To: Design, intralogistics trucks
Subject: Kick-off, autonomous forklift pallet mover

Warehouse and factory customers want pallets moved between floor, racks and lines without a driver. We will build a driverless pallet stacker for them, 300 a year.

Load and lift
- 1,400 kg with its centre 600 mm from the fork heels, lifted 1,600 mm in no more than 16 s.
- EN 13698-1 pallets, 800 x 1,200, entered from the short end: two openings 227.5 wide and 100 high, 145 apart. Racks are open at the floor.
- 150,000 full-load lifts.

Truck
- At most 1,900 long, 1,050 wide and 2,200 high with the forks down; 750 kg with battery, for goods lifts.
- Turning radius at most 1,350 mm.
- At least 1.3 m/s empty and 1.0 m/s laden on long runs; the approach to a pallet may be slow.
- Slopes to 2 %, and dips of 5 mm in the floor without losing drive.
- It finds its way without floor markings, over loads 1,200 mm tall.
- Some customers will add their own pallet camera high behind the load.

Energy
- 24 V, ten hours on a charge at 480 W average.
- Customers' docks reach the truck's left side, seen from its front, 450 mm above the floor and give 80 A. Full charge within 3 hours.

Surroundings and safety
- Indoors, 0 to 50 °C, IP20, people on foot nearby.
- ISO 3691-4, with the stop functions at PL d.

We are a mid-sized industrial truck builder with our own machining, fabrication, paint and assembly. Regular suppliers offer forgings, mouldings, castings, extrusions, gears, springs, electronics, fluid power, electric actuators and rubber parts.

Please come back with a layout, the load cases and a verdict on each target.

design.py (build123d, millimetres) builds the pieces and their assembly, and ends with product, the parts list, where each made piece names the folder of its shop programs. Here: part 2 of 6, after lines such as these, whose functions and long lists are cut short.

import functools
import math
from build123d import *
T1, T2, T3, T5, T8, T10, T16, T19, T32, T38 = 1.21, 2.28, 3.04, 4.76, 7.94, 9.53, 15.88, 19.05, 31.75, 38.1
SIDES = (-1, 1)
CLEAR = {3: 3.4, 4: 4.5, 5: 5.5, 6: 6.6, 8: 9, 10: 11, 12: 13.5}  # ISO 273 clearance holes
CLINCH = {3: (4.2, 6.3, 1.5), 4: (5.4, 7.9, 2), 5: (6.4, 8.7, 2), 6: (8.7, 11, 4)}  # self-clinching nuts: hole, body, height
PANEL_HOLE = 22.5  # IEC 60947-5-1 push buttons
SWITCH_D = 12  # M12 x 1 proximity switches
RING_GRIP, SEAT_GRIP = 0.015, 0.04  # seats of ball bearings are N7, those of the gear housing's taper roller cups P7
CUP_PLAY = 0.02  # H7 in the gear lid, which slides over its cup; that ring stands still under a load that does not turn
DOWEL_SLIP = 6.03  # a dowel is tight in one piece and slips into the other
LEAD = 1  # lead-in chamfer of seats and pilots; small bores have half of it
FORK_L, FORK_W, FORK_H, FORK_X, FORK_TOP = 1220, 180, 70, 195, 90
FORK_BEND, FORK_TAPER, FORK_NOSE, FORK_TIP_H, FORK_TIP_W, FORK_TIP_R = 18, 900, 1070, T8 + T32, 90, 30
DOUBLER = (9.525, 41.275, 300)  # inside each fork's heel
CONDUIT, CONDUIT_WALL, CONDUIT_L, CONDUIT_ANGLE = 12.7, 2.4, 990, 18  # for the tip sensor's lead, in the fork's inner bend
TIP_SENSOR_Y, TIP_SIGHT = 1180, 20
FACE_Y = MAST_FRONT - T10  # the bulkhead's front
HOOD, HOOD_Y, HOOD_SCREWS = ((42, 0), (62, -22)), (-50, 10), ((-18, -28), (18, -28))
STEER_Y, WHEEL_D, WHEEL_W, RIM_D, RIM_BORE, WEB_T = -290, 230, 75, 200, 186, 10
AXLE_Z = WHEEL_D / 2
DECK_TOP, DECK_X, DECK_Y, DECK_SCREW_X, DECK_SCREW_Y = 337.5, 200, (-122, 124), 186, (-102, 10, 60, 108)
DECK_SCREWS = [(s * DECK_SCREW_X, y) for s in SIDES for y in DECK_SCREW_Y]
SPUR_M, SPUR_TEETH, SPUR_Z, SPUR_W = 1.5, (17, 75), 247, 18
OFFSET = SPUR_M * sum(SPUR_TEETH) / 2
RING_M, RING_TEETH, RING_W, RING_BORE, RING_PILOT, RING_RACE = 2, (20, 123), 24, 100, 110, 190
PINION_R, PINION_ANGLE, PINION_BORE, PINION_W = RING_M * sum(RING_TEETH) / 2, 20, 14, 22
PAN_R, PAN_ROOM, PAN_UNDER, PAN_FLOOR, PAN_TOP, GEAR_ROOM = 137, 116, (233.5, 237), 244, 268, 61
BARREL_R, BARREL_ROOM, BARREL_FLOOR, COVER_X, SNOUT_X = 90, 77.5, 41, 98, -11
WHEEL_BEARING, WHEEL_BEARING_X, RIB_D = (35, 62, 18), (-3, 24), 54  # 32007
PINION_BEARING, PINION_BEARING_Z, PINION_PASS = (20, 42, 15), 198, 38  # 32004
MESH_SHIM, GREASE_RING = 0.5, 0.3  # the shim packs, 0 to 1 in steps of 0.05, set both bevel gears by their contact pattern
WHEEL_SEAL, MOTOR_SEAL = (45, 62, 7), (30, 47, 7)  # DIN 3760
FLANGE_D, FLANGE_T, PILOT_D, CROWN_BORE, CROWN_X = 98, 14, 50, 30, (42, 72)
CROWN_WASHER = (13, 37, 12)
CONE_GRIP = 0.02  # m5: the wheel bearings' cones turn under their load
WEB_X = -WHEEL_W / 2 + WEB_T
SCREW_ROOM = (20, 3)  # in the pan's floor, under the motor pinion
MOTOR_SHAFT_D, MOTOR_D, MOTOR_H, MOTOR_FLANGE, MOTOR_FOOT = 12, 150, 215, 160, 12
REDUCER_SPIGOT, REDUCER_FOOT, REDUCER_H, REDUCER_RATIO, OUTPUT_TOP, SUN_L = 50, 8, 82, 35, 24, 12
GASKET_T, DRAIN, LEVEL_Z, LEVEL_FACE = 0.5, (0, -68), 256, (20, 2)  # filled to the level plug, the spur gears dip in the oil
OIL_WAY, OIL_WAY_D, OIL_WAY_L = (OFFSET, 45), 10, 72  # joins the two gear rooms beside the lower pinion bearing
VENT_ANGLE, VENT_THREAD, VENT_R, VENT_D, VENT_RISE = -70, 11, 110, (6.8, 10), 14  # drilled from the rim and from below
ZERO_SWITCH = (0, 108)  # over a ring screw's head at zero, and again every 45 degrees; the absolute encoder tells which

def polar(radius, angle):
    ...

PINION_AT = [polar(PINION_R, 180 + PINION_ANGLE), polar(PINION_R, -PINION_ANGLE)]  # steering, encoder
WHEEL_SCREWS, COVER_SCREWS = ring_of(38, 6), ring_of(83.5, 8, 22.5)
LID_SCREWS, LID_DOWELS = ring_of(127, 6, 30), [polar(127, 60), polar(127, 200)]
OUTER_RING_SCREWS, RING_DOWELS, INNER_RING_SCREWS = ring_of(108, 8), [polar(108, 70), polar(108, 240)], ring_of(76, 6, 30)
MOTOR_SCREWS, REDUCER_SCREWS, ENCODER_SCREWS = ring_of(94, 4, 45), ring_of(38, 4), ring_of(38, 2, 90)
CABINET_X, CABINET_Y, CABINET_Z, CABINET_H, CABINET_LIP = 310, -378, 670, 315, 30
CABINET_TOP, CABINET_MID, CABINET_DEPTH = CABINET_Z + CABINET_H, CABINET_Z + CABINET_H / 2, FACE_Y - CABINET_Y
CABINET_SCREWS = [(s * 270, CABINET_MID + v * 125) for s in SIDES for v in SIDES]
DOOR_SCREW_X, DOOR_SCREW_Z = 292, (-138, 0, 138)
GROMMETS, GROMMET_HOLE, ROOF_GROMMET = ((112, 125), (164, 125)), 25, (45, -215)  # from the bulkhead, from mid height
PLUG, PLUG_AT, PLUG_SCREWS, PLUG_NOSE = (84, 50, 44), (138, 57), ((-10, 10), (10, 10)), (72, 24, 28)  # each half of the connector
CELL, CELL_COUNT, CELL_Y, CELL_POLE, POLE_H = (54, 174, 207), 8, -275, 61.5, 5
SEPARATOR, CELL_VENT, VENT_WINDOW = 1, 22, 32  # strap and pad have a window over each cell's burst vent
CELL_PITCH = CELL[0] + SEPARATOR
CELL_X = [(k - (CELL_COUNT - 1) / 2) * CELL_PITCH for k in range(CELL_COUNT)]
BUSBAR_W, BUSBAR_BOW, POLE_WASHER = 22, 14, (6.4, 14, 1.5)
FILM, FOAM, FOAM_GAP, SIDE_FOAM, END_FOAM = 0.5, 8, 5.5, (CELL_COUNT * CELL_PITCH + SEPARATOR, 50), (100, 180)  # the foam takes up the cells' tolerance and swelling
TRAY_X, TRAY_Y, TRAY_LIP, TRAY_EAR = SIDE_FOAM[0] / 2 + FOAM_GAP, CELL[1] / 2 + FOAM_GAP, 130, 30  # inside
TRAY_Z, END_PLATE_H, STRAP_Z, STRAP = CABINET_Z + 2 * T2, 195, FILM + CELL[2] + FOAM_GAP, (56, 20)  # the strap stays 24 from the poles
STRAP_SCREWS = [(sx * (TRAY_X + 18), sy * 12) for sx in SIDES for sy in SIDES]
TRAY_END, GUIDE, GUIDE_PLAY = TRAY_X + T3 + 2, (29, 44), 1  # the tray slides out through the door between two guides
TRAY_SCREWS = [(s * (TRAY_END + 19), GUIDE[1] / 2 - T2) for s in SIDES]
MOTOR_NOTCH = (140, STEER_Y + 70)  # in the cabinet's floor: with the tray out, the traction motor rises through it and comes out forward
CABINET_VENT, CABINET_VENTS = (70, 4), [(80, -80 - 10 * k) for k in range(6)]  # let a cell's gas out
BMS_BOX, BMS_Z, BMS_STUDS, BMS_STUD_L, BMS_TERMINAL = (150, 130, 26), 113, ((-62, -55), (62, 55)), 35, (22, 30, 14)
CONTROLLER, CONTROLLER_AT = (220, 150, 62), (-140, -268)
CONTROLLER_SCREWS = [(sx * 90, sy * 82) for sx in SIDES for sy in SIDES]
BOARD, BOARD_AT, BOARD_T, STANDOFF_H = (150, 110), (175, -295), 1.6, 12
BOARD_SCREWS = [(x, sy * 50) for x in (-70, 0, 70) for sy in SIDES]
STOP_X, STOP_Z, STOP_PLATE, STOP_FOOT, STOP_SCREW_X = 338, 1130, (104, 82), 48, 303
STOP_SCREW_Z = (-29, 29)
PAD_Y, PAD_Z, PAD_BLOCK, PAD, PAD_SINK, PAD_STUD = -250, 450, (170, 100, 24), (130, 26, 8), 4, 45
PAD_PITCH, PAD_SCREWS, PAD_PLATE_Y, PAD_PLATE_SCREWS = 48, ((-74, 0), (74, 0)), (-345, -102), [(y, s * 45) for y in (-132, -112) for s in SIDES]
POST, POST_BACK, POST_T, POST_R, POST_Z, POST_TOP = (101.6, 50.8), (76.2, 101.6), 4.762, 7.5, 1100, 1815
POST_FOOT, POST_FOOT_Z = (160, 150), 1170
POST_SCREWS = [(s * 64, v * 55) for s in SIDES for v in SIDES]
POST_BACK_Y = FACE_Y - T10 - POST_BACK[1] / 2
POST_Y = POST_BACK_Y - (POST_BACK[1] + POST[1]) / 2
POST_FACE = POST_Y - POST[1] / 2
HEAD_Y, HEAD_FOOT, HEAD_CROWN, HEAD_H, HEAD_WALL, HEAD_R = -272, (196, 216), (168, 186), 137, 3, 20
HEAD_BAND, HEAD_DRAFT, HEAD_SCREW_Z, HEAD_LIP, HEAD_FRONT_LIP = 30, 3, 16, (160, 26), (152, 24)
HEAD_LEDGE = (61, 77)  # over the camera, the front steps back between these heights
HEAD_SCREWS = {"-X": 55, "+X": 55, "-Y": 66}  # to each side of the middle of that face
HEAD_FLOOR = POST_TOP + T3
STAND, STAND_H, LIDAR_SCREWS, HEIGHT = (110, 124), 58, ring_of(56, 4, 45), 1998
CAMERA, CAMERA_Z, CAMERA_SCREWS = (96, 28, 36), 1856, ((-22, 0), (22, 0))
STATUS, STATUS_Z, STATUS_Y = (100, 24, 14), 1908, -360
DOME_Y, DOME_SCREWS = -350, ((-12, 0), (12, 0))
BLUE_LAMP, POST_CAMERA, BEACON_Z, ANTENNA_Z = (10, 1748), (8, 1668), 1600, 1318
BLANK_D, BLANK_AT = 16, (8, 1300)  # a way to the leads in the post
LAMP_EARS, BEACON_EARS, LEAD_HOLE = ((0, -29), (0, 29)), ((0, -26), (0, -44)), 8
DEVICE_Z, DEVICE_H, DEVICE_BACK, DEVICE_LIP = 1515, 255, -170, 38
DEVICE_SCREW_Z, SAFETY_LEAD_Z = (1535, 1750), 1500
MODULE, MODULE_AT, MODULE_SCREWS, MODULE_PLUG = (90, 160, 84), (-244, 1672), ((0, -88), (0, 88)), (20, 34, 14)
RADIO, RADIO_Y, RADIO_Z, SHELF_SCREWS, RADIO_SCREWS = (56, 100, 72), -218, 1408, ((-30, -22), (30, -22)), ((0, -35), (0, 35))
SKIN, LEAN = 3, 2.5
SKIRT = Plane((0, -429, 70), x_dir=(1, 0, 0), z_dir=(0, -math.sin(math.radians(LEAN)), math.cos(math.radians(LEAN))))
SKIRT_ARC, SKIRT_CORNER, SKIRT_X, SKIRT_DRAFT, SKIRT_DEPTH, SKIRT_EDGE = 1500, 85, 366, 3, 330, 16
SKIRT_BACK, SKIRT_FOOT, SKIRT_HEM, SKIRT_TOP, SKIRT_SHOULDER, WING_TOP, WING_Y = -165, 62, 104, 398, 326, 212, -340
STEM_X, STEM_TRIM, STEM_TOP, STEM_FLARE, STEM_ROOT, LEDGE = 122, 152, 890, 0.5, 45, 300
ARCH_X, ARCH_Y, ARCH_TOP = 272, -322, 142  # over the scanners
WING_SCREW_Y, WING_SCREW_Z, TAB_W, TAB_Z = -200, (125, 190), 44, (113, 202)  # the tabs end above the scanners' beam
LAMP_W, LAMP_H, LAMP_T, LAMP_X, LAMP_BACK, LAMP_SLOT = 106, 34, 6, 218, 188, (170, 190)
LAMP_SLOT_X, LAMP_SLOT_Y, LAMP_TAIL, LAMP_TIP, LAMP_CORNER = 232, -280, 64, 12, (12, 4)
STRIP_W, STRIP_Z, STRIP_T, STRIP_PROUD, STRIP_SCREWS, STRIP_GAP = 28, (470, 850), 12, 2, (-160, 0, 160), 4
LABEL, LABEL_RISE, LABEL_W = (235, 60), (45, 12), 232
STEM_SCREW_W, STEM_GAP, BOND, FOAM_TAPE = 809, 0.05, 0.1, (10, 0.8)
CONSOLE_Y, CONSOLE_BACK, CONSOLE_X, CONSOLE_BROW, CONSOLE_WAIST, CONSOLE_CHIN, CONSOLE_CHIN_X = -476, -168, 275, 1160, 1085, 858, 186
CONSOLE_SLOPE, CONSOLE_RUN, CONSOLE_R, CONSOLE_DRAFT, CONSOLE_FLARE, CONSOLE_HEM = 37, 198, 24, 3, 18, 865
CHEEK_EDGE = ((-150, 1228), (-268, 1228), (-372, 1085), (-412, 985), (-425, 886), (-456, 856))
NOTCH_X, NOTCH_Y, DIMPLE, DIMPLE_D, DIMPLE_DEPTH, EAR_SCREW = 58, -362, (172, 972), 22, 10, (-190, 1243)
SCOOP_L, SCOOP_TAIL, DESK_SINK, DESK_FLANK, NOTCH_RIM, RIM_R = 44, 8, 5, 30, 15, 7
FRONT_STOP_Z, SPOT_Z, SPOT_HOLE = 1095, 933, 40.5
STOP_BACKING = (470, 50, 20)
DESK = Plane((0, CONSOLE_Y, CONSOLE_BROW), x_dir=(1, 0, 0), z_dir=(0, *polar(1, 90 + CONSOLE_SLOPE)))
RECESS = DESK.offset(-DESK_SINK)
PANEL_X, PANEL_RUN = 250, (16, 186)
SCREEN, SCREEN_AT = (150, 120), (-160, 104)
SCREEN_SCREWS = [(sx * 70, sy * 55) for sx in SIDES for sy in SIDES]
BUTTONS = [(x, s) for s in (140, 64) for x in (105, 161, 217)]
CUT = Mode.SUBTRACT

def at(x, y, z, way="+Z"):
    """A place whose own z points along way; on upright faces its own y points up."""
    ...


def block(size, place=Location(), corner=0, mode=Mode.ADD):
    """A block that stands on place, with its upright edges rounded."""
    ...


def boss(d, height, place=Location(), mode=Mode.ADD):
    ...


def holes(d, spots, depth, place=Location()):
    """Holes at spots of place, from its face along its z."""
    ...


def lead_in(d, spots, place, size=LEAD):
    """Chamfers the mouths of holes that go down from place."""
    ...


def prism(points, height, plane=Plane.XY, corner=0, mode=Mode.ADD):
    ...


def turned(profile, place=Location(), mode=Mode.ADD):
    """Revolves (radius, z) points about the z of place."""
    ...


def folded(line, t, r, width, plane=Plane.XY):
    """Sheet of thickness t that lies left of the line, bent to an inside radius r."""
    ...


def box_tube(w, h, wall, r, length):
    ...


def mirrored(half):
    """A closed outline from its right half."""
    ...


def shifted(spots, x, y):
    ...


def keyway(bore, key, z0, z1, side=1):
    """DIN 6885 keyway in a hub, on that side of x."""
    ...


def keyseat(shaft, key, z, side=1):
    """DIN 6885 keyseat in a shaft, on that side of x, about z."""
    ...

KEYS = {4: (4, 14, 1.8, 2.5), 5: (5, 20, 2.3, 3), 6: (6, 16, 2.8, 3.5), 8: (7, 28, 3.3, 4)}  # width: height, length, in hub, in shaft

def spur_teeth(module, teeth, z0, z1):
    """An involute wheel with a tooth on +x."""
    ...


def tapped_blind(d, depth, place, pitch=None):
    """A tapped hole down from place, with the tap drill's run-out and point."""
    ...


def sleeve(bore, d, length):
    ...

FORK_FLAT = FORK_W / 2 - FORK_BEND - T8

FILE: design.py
def make_fork_nose():
    """Two of these under the tongue taper the fork from its full width, and guard the sensor, which looks out between them."""
    long, wall = FORK_L - FORK_NOSE, 12
    tip, inside = (FORK_TIP_W / 2, long), (FORK_TIP_W / 2 - wall - 3, long - wall)
    with BuildPart() as part:
        with BuildSketch() as plan:
            Polygon((FORK_FLAT - wall, 0), (FORK_W / 2, 0), tip, (TIP_SIGHT / 2, long), (TIP_SIGHT / 2, long - wall), inside, align=None)
            for corner, radius in ((tip, FORK_TIP_R), (inside, 6)):
                fillet(plan.vertices().sort_by_distance(corner)[0], radius)
        extrude(amount=T32)
    return part.part


def make_fork_conduit():
    return sleeve(CONDUIT - 2 * CONDUIT_WALL, CONDUIT, CONDUIT_L)


def make_fork_doubler():
    with BuildPart() as part:
        block(DOUBLER)
    return part.part


# ---------------------------------------------------------------- drive unit
ALONG_AXLE = at(0, 0, AXLE_Z, "+X")
SEAT_X = (WHEEL_BEARING_X[0] + WHEEL_BEARING[2], WHEEL_BEARING_X[1])  # the two faces of the rib
NECK = ((150, 68.5, 27.5, 70), (207, 68.5, 27.5, 80), (240, 78, 37, 92))  # z, centre x, half thickness, half width


def ridged(near, far, reach, rise, place):
    """Keeps what lies between two faces of place. Each rises to a ridge on the parting, y = 0, which gives it draft."""
    across = Plane(place.position, x_dir=(0, 1, 0), z_dir=Vector(0, 1, 0).cross(Plane(place).z_dir))
    prism([(reach, near), (reach, far), (0, far + rise[1]), (-reach, far), (-reach, near), (0, near - rise[0])], 2 * reach, across.offset(-reach), mode=Mode.INTERSECT)


def housing_body(stock=0):
    """The casting's outside. With stock, the faces to be machined stand proud."""
    with BuildPart() as barrel:
        turned([(0, SNOUT_X - 8), (41, SNOUT_X - 8), (46, 22), (56, 31), (BARREL_R - 4, 34.5), (BARREL_R, 38.5), (BARREL_R, COVER_X + 8), (0, COVER_X + 8)], ALONG_AXLE)
        ridged(SNOUT_X - stock, COVER_X + stock, BARREL_R + 5, (stock, stock), ALONG_AXLE)
    with BuildPart() as part:
        turned([(0, PAN_UNDER[0] - 1), (PAN_R - 10, PAN_UNDER[0] - 1), (PAN_R, PAN_FLOOR), (PAN_R, PAN_TOP + 8), (0, PAN_TOP + 8)])
        ridged(PAN_UNDER[1], PAN_TOP + stock, PAN_R + 5, (PAN_UNDER[1] - PAN_UNDER[0], stock), Location())
        add(barrel.part)
        for z, x, thick, wide in NECK:
            with BuildSketch(Plane.XY.offset(z)):
                with Locations((x, 0)):
                    Ellipse(thick, wide)
        loft(ruled=True)
    return part.part


def crown_room(reach=0):
    """The cored room of the crown wheel; reach carries it on into the core's print."""
    with BuildPart() as part:
        turned([(0, BARREL_FLOOR), (BARREL_ROOM - 3, BARREL_FLOOR), (BARREL_ROOM, BARREL_FLOOR + 3), (BARREL_ROOM, COVER_X + reach), (0, COVER_X + reach)], ALONG_AXLE)
    return part.part


def spur_room(reach=0):
    with BuildPart() as part:
        with BuildSketch(Plane.XY.offset(PAN_FLOOR)) as plan:
            Circle(PAN_ROOM)
            with Locations((OFFSET, 0)):
                Circle(GEAR_ROOM)
            fillet([v for v in plan.vertices() if abs(v.Y) > 1], 20)
        extrude(amount=PAN_TOP - PAN_FLOOR + reach)
        fillet(part.edges().group_by(Axis.Z)[0], 2.5)
    return part.part


LEVEL_PLUG = at(LEVEL_FACE[1] - PAN_R, 0, LEVEL_Z, "-X")
VENT = Rot(0, 0, VENT_ANGLE) * at(PAN_R, 0, T19 / 2, "+X")


def make_gear_housing():
    seat = (WHEEL_BEARING[1] - SEAT_GRIP) / 2
    with BuildPart() as part:
        add(housing_body())
        add([crown_room(), spur_room()], mode=CUT)
        turned([(0, SNOUT_X), (seat, SNOUT_X), (seat, SEAT_X[0]), (RIB_D / 2, SEAT_X[0]), (RIB_D / 2, SEAT_X[1]), (seat, SEAT_X[1]), (seat, BARREL_FLOOR), (0, BARREL_FLOOR)], ALONG_AXLE, CUT)
        boss(PINION_BEARING[1] - SEAT_GRIP, PAN_FLOOR - PINION_BEARING_Z, Pos(OFFSET, 0, PINION_BEARING_Z), CUT)
        boss(*SCREW_ROOM, Pos(0, 0, PAN_FLOOR - SCREW_ROOM[1]), CUT)
        boss(PINION_PASS, 30, Pos(OFFSET, 0, PINION_BEARING_Z - 30), CUT)
        for spot in COVER_SCREWS:
            tapped_blind(6, 14, at(COVER_X, 0, AXLE_Z, "+X") * Pos(*spot))
        for spot in LID_SCREWS:
            tapped_blind(8, 17, Pos(*spot, PAN_TOP))
        holes(6, LID_DOWELS, 9, Pos(0, 0, PAN_TOP - 9))
        lead_in(6, LID_DOWELS, Pos(0, 0, PAN_TOP), LEAD / 2)
        lead_in(PINION_BEARING[1] - SEAT_GRIP, [(OFFSET, 0)], Pos(0, 0, PAN_FLOOR))
        for mouth in (at(SNOUT_X, 0, AXLE_Z, "-X"), at(BARREL_FLOOR, 0, AXLE_Z, "+X")):
            lead_in(2 * seat, [(0, 0)], mouth)
        holes(OIL_WAY_D, [OIL_WAY], OIL_WAY_L, Pos(0, 0, PAN_FLOOR - OIL_WAY_L))
        boss(*LEVEL_FACE, LEVEL_PLUG, CUT)
        boss(10, PAN_R - PAN_ROOM, LEVEL_PLUG * Rot(180, 0, 0), CUT)
    return part.part


def make_gear_cover():
    with BuildPart() as part:
        boss(2 * BARREL_R, T5)
        holes(CLEAR[6], COVER_SCREWS, T5)
        holes(10, [DRAIN], T5)
    return part.part


def make_gear_lid():
    """Closes the spur stage, holds the pinion shaft's upper bearing and hangs from the slewing ring.
    Its joint lies above the oil and is closed with flange sealant, as are its threads."""
    with BuildPart() as part:
        boss(2 * PAN_R, T19)
        holes(MOTOR_SEAL[0] + 4, [(0, 0)], T19)
        holes(MOTOR_SEAL[1], [(0, 0)], MOTOR_SEAL[2], Pos(0, 0, T19 - MOTOR_SEAL[2]))
        holes(PINION_BEARING[1] + CUP_PLAY, [(OFFSET, 0)], PINION_BEARING[2])
        holes(PINION_BEARING[1] - 8, [(OFFSET, 0)], PINION_BEARING[2] + 1)
        holes(CLEAR[8], LID_SCREWS, T19)
        holes(14.5, LID_SCREWS, 9, Pos(0, 0, T19 - 9))
        holes(8, OUTER_RING_SCREWS, T19)
        holes(DOWEL_SLIP, LID_DOWELS, T19)
        holes(6, RING_DOWELS, T19)
        top, under = Pos(0, 0, T19), Rot(180, 0, 0)
        lead_in(MOTOR_SEAL[1], [(0, 0)], top)
        lead_in(6, RING_DOWELS, top, LEAD / 2)
        lead_in(PINION_BEARING[1] + CUP_PLAY, [(OFFSET, 0)], under)
        lead_in(DOWEL_SLIP, [(x, -y) for x, y in LID_DOWELS], under, LEAD / 2)
        tapped_blind(10, VENT_THREAD, VENT, 1)
        boss(VENT_D[0], PAN_R - VENT_R, VENT * Rot(180, 0, 0), CUT)
        holes(VENT_D[1], [polar(VENT_R, VENT_ANGLE)], VENT_RISE)
    return part.part


def make_drive_plate():
    with BuildPart() as part:
        block((2 * DECK_X, DECK_Y[1] - DECK_Y[0], T16), Pos(0, sum(DECK_Y) / 2), 14)
        for d, spots in ((RING_PILOT, [(0, 0)]), (REDUCER_SPIGOT, PINION_AT)):
            holes(d, spots, T16)
            lead_in(d, spots, Pos(0, 0, T16))
        holes(CLEAR[12], DECK_SCREWS, T16)
        holes(CLEAR[8], INNER_RING_SCREWS, T16)
        holes(14.5, INNER_RING_SCREWS, 8.5, Pos(0, 0, T16 - 8.5))
        holes(8, MOTOR_SCREWS, T16)
        holes(5, shifted(REDUCER_SCREWS, *PINION_AT[0]) + shifted(ENCODER_SCREWS, *PINION_AT[1]), T16)
        holes(SWITCH_D, [ZERO_SWITCH], T16)
    return part.part


CROWN_KEY_X = CROWN_X[0] + MESH_SHIM + KEYS[8][1] / 2


def make_wheel_shaft():
    """Its z is the distance from the wheel's middle."""
    pilot, seat, hub, end = PILOT_D / 2 - 0.02, (WHEEL_BEARING[0] + CONE_GRIP) / 2, CROWN_BORE / 2 - 0.01, CROWN_X[1] - 0.5
    with BuildPart() as part:
        turned([(0, WEB_X - 9), (pilot - 1, WEB_X - 9), (pilot, WEB_X - 8), (pilot, WEB_X), (FLANGE_D / 2, WEB_X), (FLANGE_D / 2, WEB_X + FLANGE_T),
                (WHEEL_SEAL[0] / 2, WEB_X + FLANGE_T), (WHEEL_SEAL[0] / 2, WHEEL_BEARING_X[0] - 0.5), (WHEEL_SEAL[0] / 2 - 0.5, WHEEL_BEARING_X[0]), (seat, WHEEL_BEARING_X[0]),
                (seat, CROWN_X[0] - 2), (seat - 1, CROWN_X[0] - 1), (hub, CROWN_X[0] - 1), (hub, end - LEAD / 2), (hub - LEAD / 2, end), (0, end)])
        holes(10, WHEEL_SCREWS, FLANGE_T, Pos(0, 0, WEB_X))
        tapped_blind(12, 26, Pos(0, 0, end))
        for s in SIDES:
            keyseat(CROWN_BORE, 8, CROWN_KEY_X, s)
    return part.part


def make_wheel_hub():
    rim, half = RIM_D / 2 - 0.02, WHEEL_W / 2
    with BuildPart() as part:
        turned([(PILOT_D / 2, -half), (rim - 1, -half), (rim, 1 - half), (rim, half - 1), (rim - 1, half), (RIM_BORE / 2, half), (RIM_BORE / 2, WEB_X), (PILOT_D / 2, WEB_X)])
        holes(CLEAR[10], WHEEL_SCREWS, WEB_T, Pos(0, 0, -half))
    return part.part


def make_motor_pinion():
    with BuildPart() as part:
        spur_teeth(SPUR_M, SPUR_TEETH[0], 0, SPUR_W + 1)
        boss(MOTOR_SHAFT_D, SPUR_W + 1, mode=CUT)
        lead_in(MOTOR_SHAFT_D, [(0, 0)], Pos(0, 0, SPUR_W + 1), LEAD / 2)
        keyway(MOTOR_SHAFT_D, 4, 0, SPUR_W + 1)
    return part.part


SPUR_HUB = (30, PAN_TOP - GREASE_RING - SPUR_Z)


def make_spur_wheel():
    with BuildPart() as part:
        spur_teeth(SPUR_M, SPUR_TEETH[1], 0, SPUR_W)
        boss(*SPUR_HUB)
        boss(PINION_BEARING[0], SPUR_HUB[1], mode=CUT)
        lead_in(PINION_BEARING[0], [(0, 0)], Rot(180, 0, 0), LEAD / 2)
        keyway(PINION_BEARING[0], 6, 0, SPUR_HUB[1])
    return part.part


def make_wheel_spacer():
    """Takes the crown screw's force from cone to cone. It is faced at assembly to leave the bearings 0.03 of end float."""
    return sleeve(WHEEL_BEARING[0] + 0.2, 42, SEAT_X[1] - SEAT_X[0])


def make_crown_washer():
    """Bridges the shaft's end, and so passes the crown screw's whole force to the crown wheel and both cones."""
    return sleeve(*CROWN_WASHER)


def make_gear_spacer():
    """Faced at assembly to leave the pinion shaft 0.03 of end float."""
    return sleeve(PINION_BEARING[0] + 0.2, 27, SPUR_Z - PINION_BEARING_Z - PINION_BEARING[2])


def make_steering_pinion():
    with BuildPart() as part:
        spur_teeth(RING_M, RING_TEETH[0], 0, PINION_W)
        boss(PINION_BORE, PINION_W, mode=CUT)
        lead_in(PINION_BORE, [(0, 0)], Pos(0, 0, PINION_W), LEAD / 2)
        keyway(PINION_BORE, 5, 0, PINION_W)
    return part.part


# ---------------------------------------------------------------- cabinet and brackets
def make_cabinet_shell():
    """Floor, back and roof in one. The back is y = 0 and the floor z = 0."""
    with BuildPart() as part:
        folded([(-CABINET_DEPTH, 0), (0, 0), (0, CABINET_H), (-CABINET_DEPTH, CABINET_H)], T2, 3, 2 * CABINET_X, Plane.YZ.offset(-CABINET_X))
        holes(CLEAR[8], shifted(CABINET_SCREWS, 0, -CABINET_Z), T2, at(0, 0, 0, "-Y"))
        block((MOTOR_NOTCH[0], 2 * (MOTOR_NOTCH[1] - CABINET_Y), T2), Pos(0, -CABINET_DEPTH), 40, CUT)
        roof = Pos(0, -FACE_Y, CABINET_H - T2)
        holes(CLINCH[5][0], shifted(CONTROLLER_SCREWS, *CONTROLLER_AT), T2, roof)
        holes(4.2, shifted(BOARD_SCREWS, *BOARD_AT), T2, roof)
        holes(GROMMET_HOLE, [ROOF_GROMMET], T2, roof)
    return part.part


def make_cabinet_side(plug=False):
    """Its outer face is x = 0, and its lip takes the door's screws."""
    half = CABINET_H / 2 - T2
    with BuildPart() as part:
        folded([(0, -T2), (0, -CABINET_DEPTH), (CABINET_LIP, -CABINET_DEPTH)], T2, 3, 2 * half, Plane.XY.offset(-half))
        for s in SIDES:
            prism([(-T2, s * half), (-T2 - 4, s * half), (-T2, s * (half - 4))], T2, Plane.YZ, mode=CUT)  # clears the shell's bends
        if plug:
            holes(GROMMET_HOLE, GROMMETS, T2, at(T2, 0, 0, "-X"))
            holes(CLEAR[5], shifted(PLUG_SCREWS, *PLUG_AT), T2, at(T2, 0, 0, "-X"))
        else:
            with BuildSketch(Plane(at(T2, 0, 0, "-X"))):
                with Locations(CABINET_VENTS):
                    SlotOverall(*CABINET_VENT)
            extrude(amount=T2, mode=CUT)
        holes(CLINCH[5][0], [(CABINET_X - DOOR_SCREW_X, z) for z in DOOR_SCREW_Z], T2, at(0, T2 - CABINET_DEPTH, 0, "-Y"))
    return part.part


def make_cabinet_side_left():
    return make_cabinet_side(True)


DOOR_SCREWS = [(s * DOOR_SCREW_X, z) for s in SIDES for z in DOOR_SCREW_Z]


def make_cabinet_door():
    with BuildPart() as part:
        block((2 * CABINET_X, CABINET_H, T2), corner=4)
        holes(CLEAR[5], DOOR_SCREWS, T2)
    return part.part


TRAY_FRONT = at(0, -TRAY_Y, 0, "-Y")


def make_cell_tray():
    """Its lips hold the cells fore and aft, and the front one has an ear for each guide. The inside of its floor is z = 0."""
    wall = TRAY_Y + T2
    with BuildPart() as part:
        folded([(-wall, TRAY_LIP), (-wall, -T2), (wall, -T2), (wall, TRAY_LIP)], T2, 3, 2 * TRAY_END, Plane.YZ.offset(-TRAY_END))
        block((2 * (TRAY_END + GUIDE_PLAY + GUIDE[0]), 60, T2), TRAY_FRONT * Pos(0, 38), 6)
        holes(CLEAR[6], TRAY_SCREWS, T2, TRAY_FRONT)
    return part.part


def make_tray_guide():
    """A rib between the cabinet's floor and back, whose flange takes a tray screw from the door. The tray's middle is x = y = 0."""
    x, back, half = TRAY_END + GUIDE_PLAY, FACE_Y - T2 - CELL_Y, GUIDE[1] / 2
    with BuildPart() as part:
        folded([(x, back), (x, -TRAY_Y), (x + GUIDE[0], -TRAY_Y)], T3, 3, GUIDE[1], Plane.XY.offset(-half))
        for s in SIDES:
            prism([(back, s * half), (back - 4, s * half), (back, s * (half - 4))], T3, Plane.YZ.offset(x), mode=CUT)  # clears the shell's bend
        holes(CLINCH[6][0], [(TRAY_SCREWS[1][0], 0)], T3, TRAY_FRONT * Pos(0, 0, -T3))
    return part.part


def make_end_plate():
    """Stands in the tray. Its tongue takes the strap, and the right one carries the management unit on studs that are flush toward the cells."""
    face = at(TRAY_X, 0, 0, "+X")
    with BuildPart() as part:
        prism(mirrored([(TRAY_Y - 4, 0), (TRAY_Y, 4), (TRAY_Y, END_PLATE_H - 20), (TRAY_Y - 20, END_PLATE_H)]), T3, Plane(face))
        folded([(TRAY_X + TRAY_EAR, STRAP_Z), (TRAY_X, STRAP_Z), (TRAY_X, END_PLATE_H)], T3, 3, STRAP[0], Plane.XZ.offset(-STRAP[0] / 2))
        holes(CLINCH[5][0], STRAP_SCREWS[2:], T3, Pos(0, 0, STRAP_Z - T3))
        holes(4, shifted(BMS_STUDS, 0, BMS_Z), T3, face)
    return part.part


def make_battery_strap():
    """A channel that ties the end plates and holds the cells down through a foam pad."""
    half, long = STRAP[0] / 2, TRAY_X + TRAY_EAR
    with BuildPart() as part:
        folded([(-half, STRAP[1]), (-half, 0), (half, 0), (half, STRAP[1])], T2, 3, 2 * long, Plane.YZ.offset(-long))
        holes(CLEAR[5], STRAP_SCREWS, T2)
        holes(VENT_WINDOW, [(x, 0) for x in CELL_X], T2)
    return part.part


def make_strap_pad():
    """Bears on the cells' shoulders, round their vents."""
    with BuildPart() as part:
        block((*SIDE_FOAM, FOAM))
        holes(VENT_WINDOW, [(x, 0) for x in CELL_X], FOAM)
    return part.part


def make_busbar():
    """Its bow gives as the cells swell or shift, and keeps that off their poles."""
    end = (CELL_PITCH + BUSBAR_W) / 2
    with BuildPart() as part:
        folded([(-end, 0), (-BUSBAR_BOW, 0), (0, BUSBAR_BOW), (BUSBAR_BOW, 0), (end, 0)], T2, 3, BUSBAR_W, Plane.XZ.offset(-BUSBAR_W / 2))
        fillet(part.edges().filter_by(Axis.Z).filter_by(lambda edge: abs(edge.center().X) > end - 1), 6)
        holes(CLEAR[6], [(s * CELL_PITCH / 2, 0) for s in SIDES], T2)
    return part.part


STEM_SCREW = SKIRT.location * at(0, 0, STEM_SCREW_W, "-Y")


def make_stem_bracket():
    """Reaches from the door to the top of the stem."""
    top, knee = (SKIRT.from_local_coords((0, SKIN + STEM_GAP, STEM_SCREW_W + w)) for w in (10, -24))
    door = CABINET_Y - T2
    with BuildPart() as part:
        folded([(top.Y, top.Z), (knee.Y, knee.Z), (door - T3, knee.Z), (door - T3, knee.Z - 35)], T3, 3, 24, Plane.YZ.offset(-12))
        holes(CLINCH[5][0], [(0, 0)], T3 + 2, STEM_SCREW * Pos(0, 0, -SKIN - T3 - 1))
    return part.part


DIMPLE_Y = CONSOLE_Y + DIMPLE_DEPTH


def make_console_bracket():
    front = DIMPLE_Y + SKIN
    with BuildPart() as part:
        folded([(CABINET_Y + 18, CABINET_TOP + T3), (front, CABINET_TOP + T3), (front, DIMPLE[1] - 12)], T3, 3, 24, Plane.YZ.offset(-12))
        holes(CLINCH[5][0], [(0, DIMPLE[1])], T3, at(0, front + T3, 0, "-Y"))
    return part.part


def make_stop_bracket():
    """Its face is x = 0 and its foot y = 0."""
    with BuildPart() as part:
        folded([(STOP_FOOT, 0), (0, 0), (0, -STOP_PLATE[0])], T3, 3, STOP_PLATE[1], Plane.XY.offset(-STOP_PLATE[1] / 2))
        fillet(part.edges().filter_by(Axis.X).group_by(Axis.Y)[0], 8)
        holes(PANEL_HOLE, [(STOP_PLATE[0] / 2 + 4, 0)], T3, at(T3, 0, 0, "-X"))
        holes(CLEAR[6], [(STOP_X - STOP_SCREW_X, z) for z in STOP_SCREW_Z], T3, at(0, 0, 0, "-Y"))
    return part.part


def make_stop_backing():
    """Spreads a blow on the front stop button to the console's cheeks."""
    long, wide, lip = STOP_BACKING
    with BuildPart() as part:
        folded([(lip, wide / 2), (0, wide / 2), (0, -wide / 2), (lip, -wide / 2)], T2, 3, long, Plane.YZ.offset(-long / 2))
        holes(PANEL_HOLE, [(0, 0)], T2, at(0, 0, 0, "+Y"))
    return part.part

def make_scanner_hood():
    """Lies on the scanner's top, z = 0."""
    with BuildPart() as part:
        folded([*[(-x, z) for x, z in HOOD[::-1]], *HOOD], T2, 6, HOOD_Y[1] - HOOD_Y[0], Plane.XZ.offset(-HOOD_Y[1]))
        holes(CLEAR[4], HOOD_SCREWS, T2)
    return part.part


def make_contact_plate():
    with BuildPart() as part:
        block((PAD_PLATE_Y[1] - PAD_PLATE_Y[0], PAD_BLOCK[1] + 20, T5), Pos(sum(PAD_PLATE_Y) / 2, 0), 8)
        holes(CLEAR[6], PAD_PLATE_SCREWS, T5)
        holes(5, shifted(PAD_SCREWS, PAD_Y, 0), T5)
        holes(24, [(PAD_Y - PAD_STUD, s * PAD_PITCH / 2) for s in SIDES], T5)
    return part.part


# ---------------------------------------------------------------- post and head
def make_post():
    with BuildPart() as part:
        box_tube(*POST, POST_T, POST_R, POST_TOP - POST_Z)
        front, right, left = at(0, POST_T - POST[1] / 2, -POST_Z, "-Y"), at(POST[0] / 2 - POST_T, 0, -POST_Z, "+X"), at(POST_T - POST[0] / 2, 0, -POST_Z, "-X")
        for face, spot, ears in ((front, BLUE_LAMP, LAMP_EARS), (front, POST_CAMERA, LAMP_EARS), (right, (0, BEACON_Z), BEACON_EARS)):
            holes(4, shifted(ears, *spot), POST_T, face)
        holes(LEAD_HOLE, [BLUE_LAMP, POST_CAMERA], POST_T, front)
        holes(5, [(-2, z) for z in DEVICE_SCREW_Z], POST_T, left)
        holes(BLANK_D, [BLANK_AT], POST_T, front)
    return part.part


def make_post_back():
    with BuildPart() as part:
        box_tube(*POST_BACK, POST_T, POST_R, POST_TOP - POST_Z)
        holes(5, shifted(SHELF_SCREWS, POST_BACK_Y - RADIO_Y, RADIO_Z), POST_T, at(POST_T - POST_BACK[0] / 2, 0, -POST_Z, "-X"))
        holes(GROMMET_HOLE, [(POST_BACK_Y - RADIO_Y, SAFETY_LEAD_Z)], POST_T, at(POST_T - POST_BACK[0] / 2, 0, -POST_Z, "-X"))
        holes(6, [(0, ANTENNA_Z)], POST_T, at(POST_BACK[0] / 2 - POST_T, 0, -POST_Z, "+X"))
    return part.part


def make_post_foot():
    with BuildPart() as part:
        block((*POST_FOOT, T10), corner=8)
        holes(CLEAR[10], POST_SCREWS, T10)
    return part.part


def head_screws():
    """On the outer faces of the head's lower band."""
    faces = {way: at(0, 0, 0, way) * Pos(0, 0, HEAD_FOOT[way == "-Y"] / 2) * Rot(-HEAD_DRAFT, 0, 0) for way in HEAD_SCREWS}
    return [faces[way] * Pos(s * x, HEAD_SCREW_Z) for way, x in HEAD_SCREWS.items() for s in SIDES]


def make_head_plate():
    """A tray whose lips take the shell's screws."""
    (foot, end), (long, high), (wide, low) = (size / 2 - HEAD_WALL - 0.03 for size in HEAD_FOOT), HEAD_LIP, HEAD_FRONT_LIP
    lean = math.tan(math.radians(HEAD_DRAFT))
    with BuildPart() as part:
        folded([(high * lean - foot, high), (-foot, 0), (foot, 0), (foot - high * lean, high)], T3, 3, long, Plane.XZ.offset(-long / 2))
        folded([(low * lean - end, low), (-end, 0), (0, 0)], T3, 3, wide, Plane.YZ.offset(-wide / 2))
        block((2 * foot - 20, end - 1.5 + long / 2, T3), Pos(0, (end - 1.5 - long / 2) / 2), 10)
        for screw in head_screws():
            boss(CLINCH[4][0], T3 + 1, screw * Pos(0, 0, -HEAD_WALL - T3 - 0.5), CUT)
        holes(CLEAR[4], shifted(DOME_SCREWS, 0, DOME_Y - HEAD_Y), T3)
        holes(LEAD_HOLE, [(0, DOME_Y - HEAD_Y)], T3)
        holes(34, [(0, POST_Y - HEAD_Y), (0, POST_BACK_Y - HEAD_Y - 20)], T3)
    return part.part


def make_lidar_stand():
    half = STAND[1] / 2
    with BuildPart() as part:
        folded([(half, 0), (half, STAND_H), (-half, STAND_H), (-half, 0)], T3, 3, STAND[0], Plane.YZ.offset(-STAND[0] / 2))
        holes(CLINCH[4][0], LIDAR_SCREWS, T3, Pos(0, 0, STAND_H - T3))
        holes(30, [(0, 0)], T3, Pos(0, 0, STAND_H - T3))
        holes(CLEAR[4], shifted(CAMERA_SCREWS, 0, CAMERA_Z - HEAD_FLOOR), T3, at(0, T3 - half, 0, "-Y"))
        holes(10, [(0, CAMERA_Z - HEAD_FLOOR)], T3, at(0, T3 - half, 0, "-Y"))
    return part.part


def head_body(inset, below=0):
    """The head's outside, drawn in by inset and carried on below its rim."""
    eaves = HEAD_H - 12 - inset / 3
    band = lambda z: [size - 2 * z * math.tan(math.radians(HEAD_DRAFT)) for size in HEAD_FOOT]
    taper = lambda z: [a + (b - a) * (z - HEAD_BAND) / (eaves - HEAD_BAND) for a, b in zip(band(HEAD_BAND), HEAD_CROWN)]
    low, high = HEAD_LEDGE
    with BuildPart() as part:
        for z, (w, d), nose, r in ((-below, band(-below), 0, HEAD_R), (HEAD_BAND, band(HEAD_BAND), 0, HEAD_R), (low, taper(low), (band(low)[1] - taper(low)[1]) / 2, HEAD_R),
                                   (high, taper(high), 0, HEAD_R), (eaves, HEAD_CROWN, 0, HEAD_R),
                                   (HEAD_H - inset, [size - 20 + 1.1 * inset for size in HEAD_CROWN], 0, HEAD_R - 8 + inset / 2)):
            with BuildSketch(Plane((0, -nose / 2, z))):
                RectangleRounded(w - 2 * inset, d + nose - 2 * inset, r - inset)
        loft(ruled=True)
        fillet([e for e in part.edges() if e.center().Z > HEAD_H - 20 and e.bounding_box().size.Z < 0.01], 9 - inset)
    return part.part


def head_trims():
    """What the router takes from the head: the windows in (x, z), the vents in (y, z) and the lidar's hole."""
    with BuildSketch() as windows:
        for (w, h), z in (((CAMERA[0] + 8, CAMERA[1] + 4), CAMERA_Z), ((STATUS[0] + 0.4, STATUS[1] + 0.4), STATUS_Z)):
            with Locations((0, z - POST_TOP)):
                RectangleRounded(w, h, 8)
    with BuildSketch() as vents:
        with Locations([(-52 + 16 * k, 78) for k in range(4)]):
            SlotOverall(36, 6, rotation=75)
    return windows.sketch, vents.sketch, 84


def make_head_shell():
    windows, vents, hole = head_trims()
    with BuildPart() as part:
        add(head_body(0))
        add(head_body(HEAD_WALL), mode=CUT)
        boss(hole, 10, Pos(0, 0, HEAD_H - 10), CUT)
        extrude(Plane.XZ * windows, amount=HEAD_FOOT[1], dir=(0, -1, 0), mode=CUT)
        extrude(Plane.YZ * vents, amount=HEAD_FOOT[0], both=True, mode=CUT)
        for screw in head_screws():
            boss(5, 3 * HEAD_WALL, screw * Pos(0, 0, -2 * HEAD_WALL), CUT)
    return part.part


def make_device_bracket():
    """Wraps the post's left front edge, which is the origin."""
    with BuildPart() as part:
        folded([(-T2, DEVICE_BACK - POST_FACE), (-T2, -T2), (DEVICE_LIP - T2, -T2)], T2, 3, DEVICE_H)
        side = at(0, -POST_FACE, -DEVICE_Z, "-X")
        holes(CLEAR[5], [(-POST_Y - 2, z) for z in DEVICE_SCREW_Z], T2, side)
        holes(CLINCH[4][0], shifted(MODULE_SCREWS, -MODULE_AT[0], MODULE_AT[1]), T2, side)
    return part.part


SHELF_OUT = 42


def make_radio_shelf():
    """Its back is x = 0 and its top z = 0."""
    with BuildPart() as part:
        folded([(0, -36), (0, 0), (-SHELF_OUT - RADIO[0] / 2 - 2, 0)], T2, 3, RADIO[1], Plane.XZ.offset(-RADIO[1] / 2))
        holes(CLEAR[5], SHELF_SCREWS, T2, at(0, 0, 0, "-X"))
        holes(CLEAR[4], shifted(RADIO_SCREWS, -SHELF_OUT, 0), T2, Pos(0, 0, -T2))
    return part.part


# ---------------------------------------------------------------- covers
def skirt_plan(inset, plane):
    """The skirt's outline across its lean, drawn in by inset."""
    draft = math.radians(SKIRT_DRAFT)
    side = lambda v: (SKIRT_X + v * math.tan(draft) - inset / math.cos(draft), v)
    with BuildSketch(plane) as plan:
        with Locations((0, SKIRT_ARC)):
            Circle(SKIRT_ARC - inset)
        Polygon(*mirrored([side(-20), side(SKIRT_DEPTH)]), align=None, mode=Mode.INTERSECT)
        fillet([v for v in plan.vertices() if v.Y < SKIRT_DEPTH / 2 and abs(v.X) > 1], SKIRT_CORNER - inset)
    return plan.sketch


def tee(plane, half, top, root):
    """The stem on the skirt, seen from the front."""
    with BuildSketch(plane) as outline:
        Polygon(*mirrored([(450, -120), (450, top), (half, top), (half, 1000)]), align=None)
        fillet([v for v in outline.vertices() if abs(v.X) < 449 and v.Y < 999], root)
    return outline.sketch


@functools.cache
def front_body(inset):
    """Skirt and stem as one solid, drawn in by inset."""
    face, slant = Plane(SKIRT.location * at(0, 0, 0, "-Y")), inset * math.hypot(1, STEM_FLARE)
    with BuildPart() as part:
        extrude(skirt_plan(inset, SKIRT.offset(-80)), amount=960)
        loft([tee(face.offset(-v), STEM_X + STEM_FLARE * v - slant, LEDGE + STEM_FLARE * v - slant, STEM_ROOT + slant) for v in (-20, SKIRT_DEPTH + 10)],
             ruled=True, mode=Mode.INTERSECT)
        rims, creases = [(face, face.edges()) for face in part.faces()], []
        for edge in part.edges():
            middle = edge.position_at(0.5)
            _, v, w = SKIRT.to_local_coords(middle)
            if LEDGE - 20 < w < 870 and v < SKIRT_DEPTH - 30:
                normals = [face.normal_at(middle) for face, rim in rims if edge in rim]
                creases += [edge] * (normals[0].dot(normals[-1]) < 0.95)
        fillet(creases, SKIRT_EDGE - inset)
    return part.part


def rounded_outline(points, radius):
    with BuildSketch() as outline:
        Polygon(*points, align=None)
        fillet(outline.vertices(), radius)
    return outline.sketch


@functools.cache
def front_trims():
    """What the router takes from the front cover: outlines in (x, z) cut from the front, the first right through and the second as far back as WING_Y, and in (y, z) cut from each side."""
    outside = SKIRT_X + 60
    with BuildSketch() as front:
        add(rounded_outline([(STEM_TRIM, STEM_TOP + 60), (STEM_TRIM, SKIRT_TOP), (outside, SKIRT_TOP), (outside, STEM_TOP + 60)], 40))
        mirror(about=Plane.YZ)
    with BuildSketch() as corners:
        add(rounded_outline([(SKIRT_SHOULDER, WING_TOP), (outside, WING_TOP), (outside, SKIRT_TOP + 30), (SKIRT_SHOULDER, SKIRT_TOP + 30)], 14))
        add(rounded_outline([(60, SKIRT_FOOT - 20), (outside, SKIRT_FOOT - 20), (outside, ARCH_TOP), (ARCH_X, ARCH_TOP), (ARCH_X - 26, SKIRT_HEM + 8), (110, SKIRT_HEM - 8)], 8))
        add(rounded_outline([(LAMP_SLOT_X, LAMP_SLOT[0]), (outside, LAMP_SLOT[0]), (outside, LAMP_SLOT[1]), (LAMP_SLOT_X, LAMP_SLOT[1])], 8))
        mirror(about=Plane.YZ)
        with Locations((0, sum(STRIP_Z) / 2)):
            SlotOverall(STRIP_Z[1] - STRIP_Z[0] + 1, STRIP_W + 0.3, rotation=90)
    near, far = WING_Y - 30, SKIRT_BACK + 30
    with BuildSketch() as side:
        add(rounded_outline([(WING_Y - 12, WING_TOP), (far, WING_TOP), (far, SKIRT_TOP + 30), (WING_Y - 12, SKIRT_TOP + 30)], 8))
        add(rounded_outline([(near, SKIRT_FOOT - 20), (far, SKIRT_FOOT - 20), (far, SKIRT_HEM - 8), (ARCH_Y + 26, SKIRT_HEM), (ARCH_Y, ARCH_TOP), (near, ARCH_TOP)], 8))
        add(rounded_outline([(near, LAMP_SLOT[0]), (LAMP_SLOT_Y, LAMP_SLOT[0]), (LAMP_SLOT_Y, LAMP_SLOT[1]), (near, LAMP_SLOT[1])], 8))
    return front.sketch, corners.sketch, side.sketch


def wing(side):
    """The outer face of a wing, with its origin on the floor under its screws."""
    draft = math.radians(SKIRT_DRAFT)
    normal = SKIRT.x_dir * side * math.cos(draft) - SKIRT.y_dir * math.sin(draft)
    face = Plane(SKIRT.from_local_coords((side * SKIRT_X, 0, 0)), z_dir=normal)
    origin = face.intersect(Axis((0, WING_SCREW_Y, 0), (1, 0, 0)))
    return Location(Plane(origin, x_dir=Vector(0, 0, 1).cross(normal), z_dir=normal))


def make_front_cover():
    """Vacuum formed: the stem, the skirt and its two wings."""
    shoulders, corners, sides = front_trims()
    with BuildPart() as part:
        add(front_body(0))
        add(front_body(SKIN), mode=CUT)
        block((1000, STEM_TOP - SKIRT_FOOT, 400), at(0, SKIRT_BACK, (STEM_TOP + SKIRT_FOOT) / 2, "-Y"), mode=Mode.INTERSECT)
        extrude(Plane.XZ * shoulders, amount=500, dir=(0, -1, 0), mode=CUT)
        extrude(Plane.XZ.offset(-WING_Y) * corners, amount=200, dir=(0, -1, 0), mode=CUT)
        extrude(Plane.YZ * sides, amount=500, both=True, mode=CUT)
        for s in SIDES:
            holes(CLEAR[6], [(0, z) for z in WING_SCREW_Z], 3 * SKIN, wing(s) * Pos(0, 0, -2 * SKIN))
        holes(CLEAR[6], [(0, 0)], 3 * SKIN, STEM_SCREW * Pos(0, 0, -2 * SKIN))
    return part.part


def skirt_band(inner, outer, height, x0, back):
    """A band that follows the skirt's right corner, about the plane z = 0 of SKIRT."""
    with BuildPart() as part:
        extrude(skirt_plan(outer, Plane.XY), amount=height / 2, both=True)
        extrude(skirt_plan(inner, Plane.XY), amount=height / 2, both=True, mode=CUT)
        lean, draft = math.asin(x0 / SKIRT_ARC), math.radians(SKIRT_DRAFT)
        radial = [(r * math.sin(lean), SKIRT_ARC - r * math.cos(lean)) for r in (SKIRT_ARC - 100, SKIRT_ARC + 100)]
        square = [(SKIRT_X + back * math.tan(draft) + u * math.cos(draft), back - u * math.sin(draft)) for u in (100, -100)]
        prism([*radial, (square[0][0], radial[1][1]), *square], height, Plane.XY.offset(-height / 2), mode=Mode.INTERSECT)
    return part.part


def lens_outline(long):
    """A corner lens laid flat; its tapered tail ends at x = 0."""
    edge = [(-long, LAMP_H / 2), (-LAMP_TAIL, LAMP_H / 2), (0, LAMP_TIP / 2)]
    with BuildSketch() as outline:
        Polygon(*[(x, -y) for x, y in edge], *edge[::-1], align=None)
        for end, radius in zip((0, -1), LAMP_CORNER):
            fillet(outline.vertices().group_by(Axis.X)[end], radius)
    return outline.sketch


def make_corner_lens():
    tip = Plane(Pos(SKIRT_X + LAMP_BACK * math.tan(math.radians(SKIRT_DRAFT)), LAMP_BACK) * Rot(0, 0, -SKIRT_DRAFT) * at(0, 0, 0, "+X"))
    scrap = Rectangle(2 * LAMP_TAIL, 2 * LAMP_H) - lens_outline(2 * LAMP_TAIL)
    with BuildPart() as part:
        add(skirt_band(-BOND, -BOND - LAMP_T, LAMP_H, LAMP_X, LAMP_BACK + 1))
        fillet([e for e in part.edges().filter_by(GeomType.LINE) if e.length < 2 * LAMP_T and e.center().X < SKIRT_X], LAMP_CORNER[0])
        extrude(tip * scrap, amount=2 * LAMP_T, both=True, mode=CUT)
    return part.part


def label_outline(wide):
    """The name plate's lower edge rises toward both ends."""
    return rounded_outline(mirrored([(wide / 2 - LABEL_RISE[0], -LABEL[1] / 2), (wide / 2, LABEL_RISE[1] - LABEL[1] / 2), (wide / 2, LABEL[1] / 2)]), 14)


def make_label():
    outline = label_outline(LABEL[0])
    with BuildPart() as part:
        with BuildSketch(Plane.XY.offset(-LABEL[1] / 2)):
            with Locations((0, SKIRT_ARC)):
                Circle(SKIRT_ARC + BOND + T1)
                Circle(SKIRT_ARC + BOND, mode=CUT)
        extrude(amount=LABEL[1])
        extrude(Plane.XZ * outline, amount=20, both=True, mode=Mode.INTERSECT)
    return part.part


def make_light_guide():
    with BuildPart() as part:
        with BuildSketch():
            SlotOverall(STRIP_Z[1] - STRIP_Z[0], STRIP_W)
        extrude(amount=STRIP_T)
        for x in STRIP_SCREWS:
            tapped_blind(3, 8, Pos(x, 0, STRIP_T))
    return part.part


LED_BOARD, LED_PLUG_X = (360, 24), 135


def make_led_board():
    with BuildPart() as part:
        block((*LED_BOARD, BOARD_T), corner=3)
        holes(3.2, [(x, 0) for x in STRIP_SCREWS], BOARD_T)
    return part.part


def make_io_board():
    with BuildPart() as part:
        block((*BOARD, BOARD_T), corner=3)
        holes(3.2, BOARD_SCREWS, BOARD_T)
    return part.part


def console_faces():
    """The console's front, desk, roof, chin, cheeks and jaws, as planes that look outward."""
    draft, taper = math.radians(CONSOLE_DRAFT), math.atan2(CONSOLE_X - CONSOLE_CHIN_X, CONSOLE_WAIST - CONSOLE_CHIN)
    faces = [Plane((0, CONSOLE_Y, 0), z_dir=(0, -1, 0)), DESK,
             Plane(DESK.from_local_coords((0, CONSOLE_RUN, 0)), z_dir=(0, -math.sin(draft), math.cos(draft))),
             Plane((0, CONSOLE_Y, CONSOLE_CHIN), z_dir=(0, -math.sin(draft), -math.cos(draft)))]
    for s in SIDES:
        faces.append(Plane((s * CONSOLE_X, CONSOLE_Y, CONSOLE_WAIST), z_dir=(s * math.cos(draft), -math.sin(draft), 0)))
        faces.append(Plane((s * CONSOLE_X, CONSOLE_Y, CONSOLE_WAIST), z_dir=(s * math.cos(taper), -math.tan(math.radians(CONSOLE_FLARE)), -math.sin(taper))))
    return faces


def panel_outline(grown=0):
    """The desk panel, which goes round the post's notch."""
    notch = (NOTCH_Y - CONSOLE_Y) / math.cos(math.radians(CONSOLE_SLOPE)) - NOTCH_RIM
    with BuildSketch() as outline:
        add(rounded_outline(mirrored([(PANEL_X, PANEL_RUN[0]), (PANEL_X, PANEL_RUN[1]), (NOTCH_X + NOTCH_RIM, PANEL_RUN[1]), (NOTCH_X + NOTCH_RIM, notch)]), 16))
        if grown:
            offset(amount=grown)
    return outline.sketch


def tear_drop(head, tail, long):
    """Two circles, the second below the first, and their tangents."""
    slant = math.degrees(math.asin((head - tail) / long))
    with BuildSketch() as outline:
        with BuildLine():
            top, foot = CenterArc((0, 0), head, -slant, 180 + 2 * slant), CenterArc((0, -long), tail, 180 + slant, 180 - 2 * slant)
            Line(top @ 1, foot @ 0)
            Line(foot @ 1, top @ 0)
        make_face()
    return outline.sketch


@functools.cache
def console_body(inset):
    back = CONSOLE_BACK + 30
    with BuildPart() as part:
        block((800, 700, 400), at(0, back, CONSOLE_WAIST, "-Y"))
        for face in console_faces():
            split(bisect_by=face.offset(-inset), keep=Keep.BOTTOM)
        fillet([e for e in part.edges() if e.center().Y < back - 1], CONSOLE_R - inset)
        floor = 1 + inset * math.tan(math.radians(DESK_FLANK / 2))
        loft([RECESS.offset(z - inset) * panel_outline(floor + z / math.tan(math.radians(DESK_FLANK))) for z in (0, DESK_SINK + 0.5)], ruled=True, mode=CUT)
        fillet(part.edges(Select.NEW), RIM_R - inset)
        grown = inset * math.tan(math.pi / 8)
        for s in SIDES:  # the two screws lie in scoops that run out downward
            face, head = Plane(at(s * DIMPLE[0], CONSOLE_Y + inset, DIMPLE[1], "-Y")), DIMPLE_D / 2 + grown
            loft([face.offset(-DIMPLE_DEPTH) * tear_drop(head, SCOOP_TAIL + grown, 10), face.offset(1) * tear_drop(head + DIMPLE_DEPTH + 1, SCOOP_TAIL + grown + 3, SCOOP_L)],
                 ruled=True, mode=CUT)
            fillet(part.edges(Select.NEW), RIM_R - inset)
    return part.part


@functools.cache
def console_trims():
    """What the router takes from the console: an outline in (y, z) from each side, and in (x, y) from above."""
    with BuildSketch() as cheek:
        add(rounded_outline([*CHEEK_EDGE, (CHEEK_EDGE[-1][0], 780), (-100, 780), (-100, CHEEK_EDGE[0][1])][1:], 20))
    on_desk = lambda x, s: tuple(RECESS.from_local_coords((x, s, 0)))[:2]
    with BuildSketch() as top:
        add(rounded_outline(mirrored([(NOTCH_X, NOTCH_Y), (NOTCH_X, CONSOLE_BACK + 30)]), 14))
        for x0, x1, s0, s1 in ((SCREEN_AT[0] - SCREEN[0] / 2 - 1, SCREEN_AT[0] + SCREEN[0] / 2 + 1, SCREEN_AT[1] - SCREEN[1] / 2 - 4, SCREEN_AT[1] + SCREEN[1] / 2 + 10),
                               (BUTTONS[0][0] - 20, BUTTONS[-1][0] + 20, BUTTONS[-1][1] - 24, BUTTONS[0][1] + 34)):
            add(rounded_outline([on_desk(x0, s0), on_desk(x1, s0), on_desk(x1, s1), on_desk(x0, s1)], 7))
    return cheek.sketch, top.sketch


def console_cheek(side):
    """The outer face of a cheek, with its origin at its screw."""
    face = console_faces()[4 if side < 0 else 6]
    return Location(Plane(face.intersect(Axis((0, *EAR_SCREW), (1, 0, 0))), x_dir=Vector(0, 0, 1).cross(face.z_dir), z_dir=face.z_dir))


def make_console():
    """Vacuum formed: the T's head, with the sloping desk."""
    cheek, top = console_trims()
    with BuildPart() as part:
        add(console_body(0))
        add(console_body(SKIN), mode=CUT)
        block((1000, 600, 400), at(0, CONSOLE_BACK, CONSOLE_HEM + 300, "-Y"), mode=Mode.INTERSECT)
        extrude(Plane.YZ * cheek, amount=400, both=True, mode=CUT)
        extrude(Plane.XY.offset(CONSOLE_BROW) * top, amount=200, dir=(0, 0, 1), mode=CUT)
        front = at(0, CONSOLE_Y + 30, 0, "-Y")
        holes(PANEL_HOLE, [(0, FRONT_STOP_Z)], 40, front)
        holes(SPOT_HOLE, [(0, SPOT_Z)], 40, front)
        holes(CLEAR[6], [(s * DIMPLE[0], DIMPLE[1]) for s in SIDES], 40, front)
        for s in SIDES:
            holes(CLEAR[6], [(0, 0)], 3 * SKIN, console_cheek(s) * Pos(0, 0, -2 * SKIN))
    return part.part


def make_desk_panel():
    with BuildPart() as part:
        extrude(panel_outline(), amount=T2, dir=(0, 0, 1))
        block((SCREEN[0] - 19, SCREEN[1] - 19, T2), Pos(*SCREEN_AT), 2, CUT)
        holes(CLINCH[3][0], shifted(SCREEN_SCREWS, *SCREEN_AT), T2)
        holes(PANEL_HOLE, BUTTONS, T2)
    return part.part


def make_panel_tape():
    """Runs round under the desk panel's rim, and lets aluminium and ABS grow apart."""
    with BuildPart() as part:
        with BuildSketch():
            add(panel_outline())
            offset(amount=-FOAM_TAPE[0], mode=CUT)
        extrude(amount=FOAM_TAPE[1], dir=(0, 0, 1))
    return part.part


# ---------------------------------------------------------------- bought parts, to their catalogue sizes
HEADS = {"ISO4762": {4: (7, 4), 5: (8.5, 5), 6: (10, 6), 8: (13, 8), 10: (16, 10), 12: (18, 12)},
         "ISO7380": {3: (5.7, 1.65), 4: (7.6, 2.2), 5: (9.5, 2.75), 6: (10.5, 3.3)}, "ISO4017": {10: (16, 6.4)}}
SOCKET = {3: 2.5, 4: 3, 5: 4, 6: 5, 8: 6, 10: 8, 12: 10}


def hexagon(across, height, z=0, mode=Mode.ADD):
    with BuildSketch(Plane.XY.offset(z)) as outline:
        RegularPolygon(across / 2, 6, major_radius=False)
    extrude(outline.sketch, amount=height, mode=mode)


@functools.cache
def make_screw(standard, d, length):
    across, high = HEADS[standard][d]
    r, shank = across / 2, [(0, -length), (d / 2 - 0.5, -length), (d / 2, 0.5 - length), (d / 2, 0)]
    with BuildPart() as part:
        if standard == "ISO4762":
            turned([*shank, (r, 0), (r, 0.9 * high), (0.89 * r, high), (0, high)])
            hexagon(SOCKET[d], 0.55 * high, 0.45 * high, CUT)
        elif standard == "ISO7380":
            turned([*shank, (r, 0), (r, 0.15 * high), (0.9 * r, 0.4 * high), (0.42 * r, high), (0, high)])
            hexagon(0.62 * d, 0.6 * high, 0.4 * high, CUT)
        else:
            turned([*shank, (0, 0)])
            hexagon(across, high)
    return part.part


def make_nut(d, across, high):
    with BuildPart() as part:
        hexagon(across, high)
        boss(d, high, mode=CUT)
    return part.part
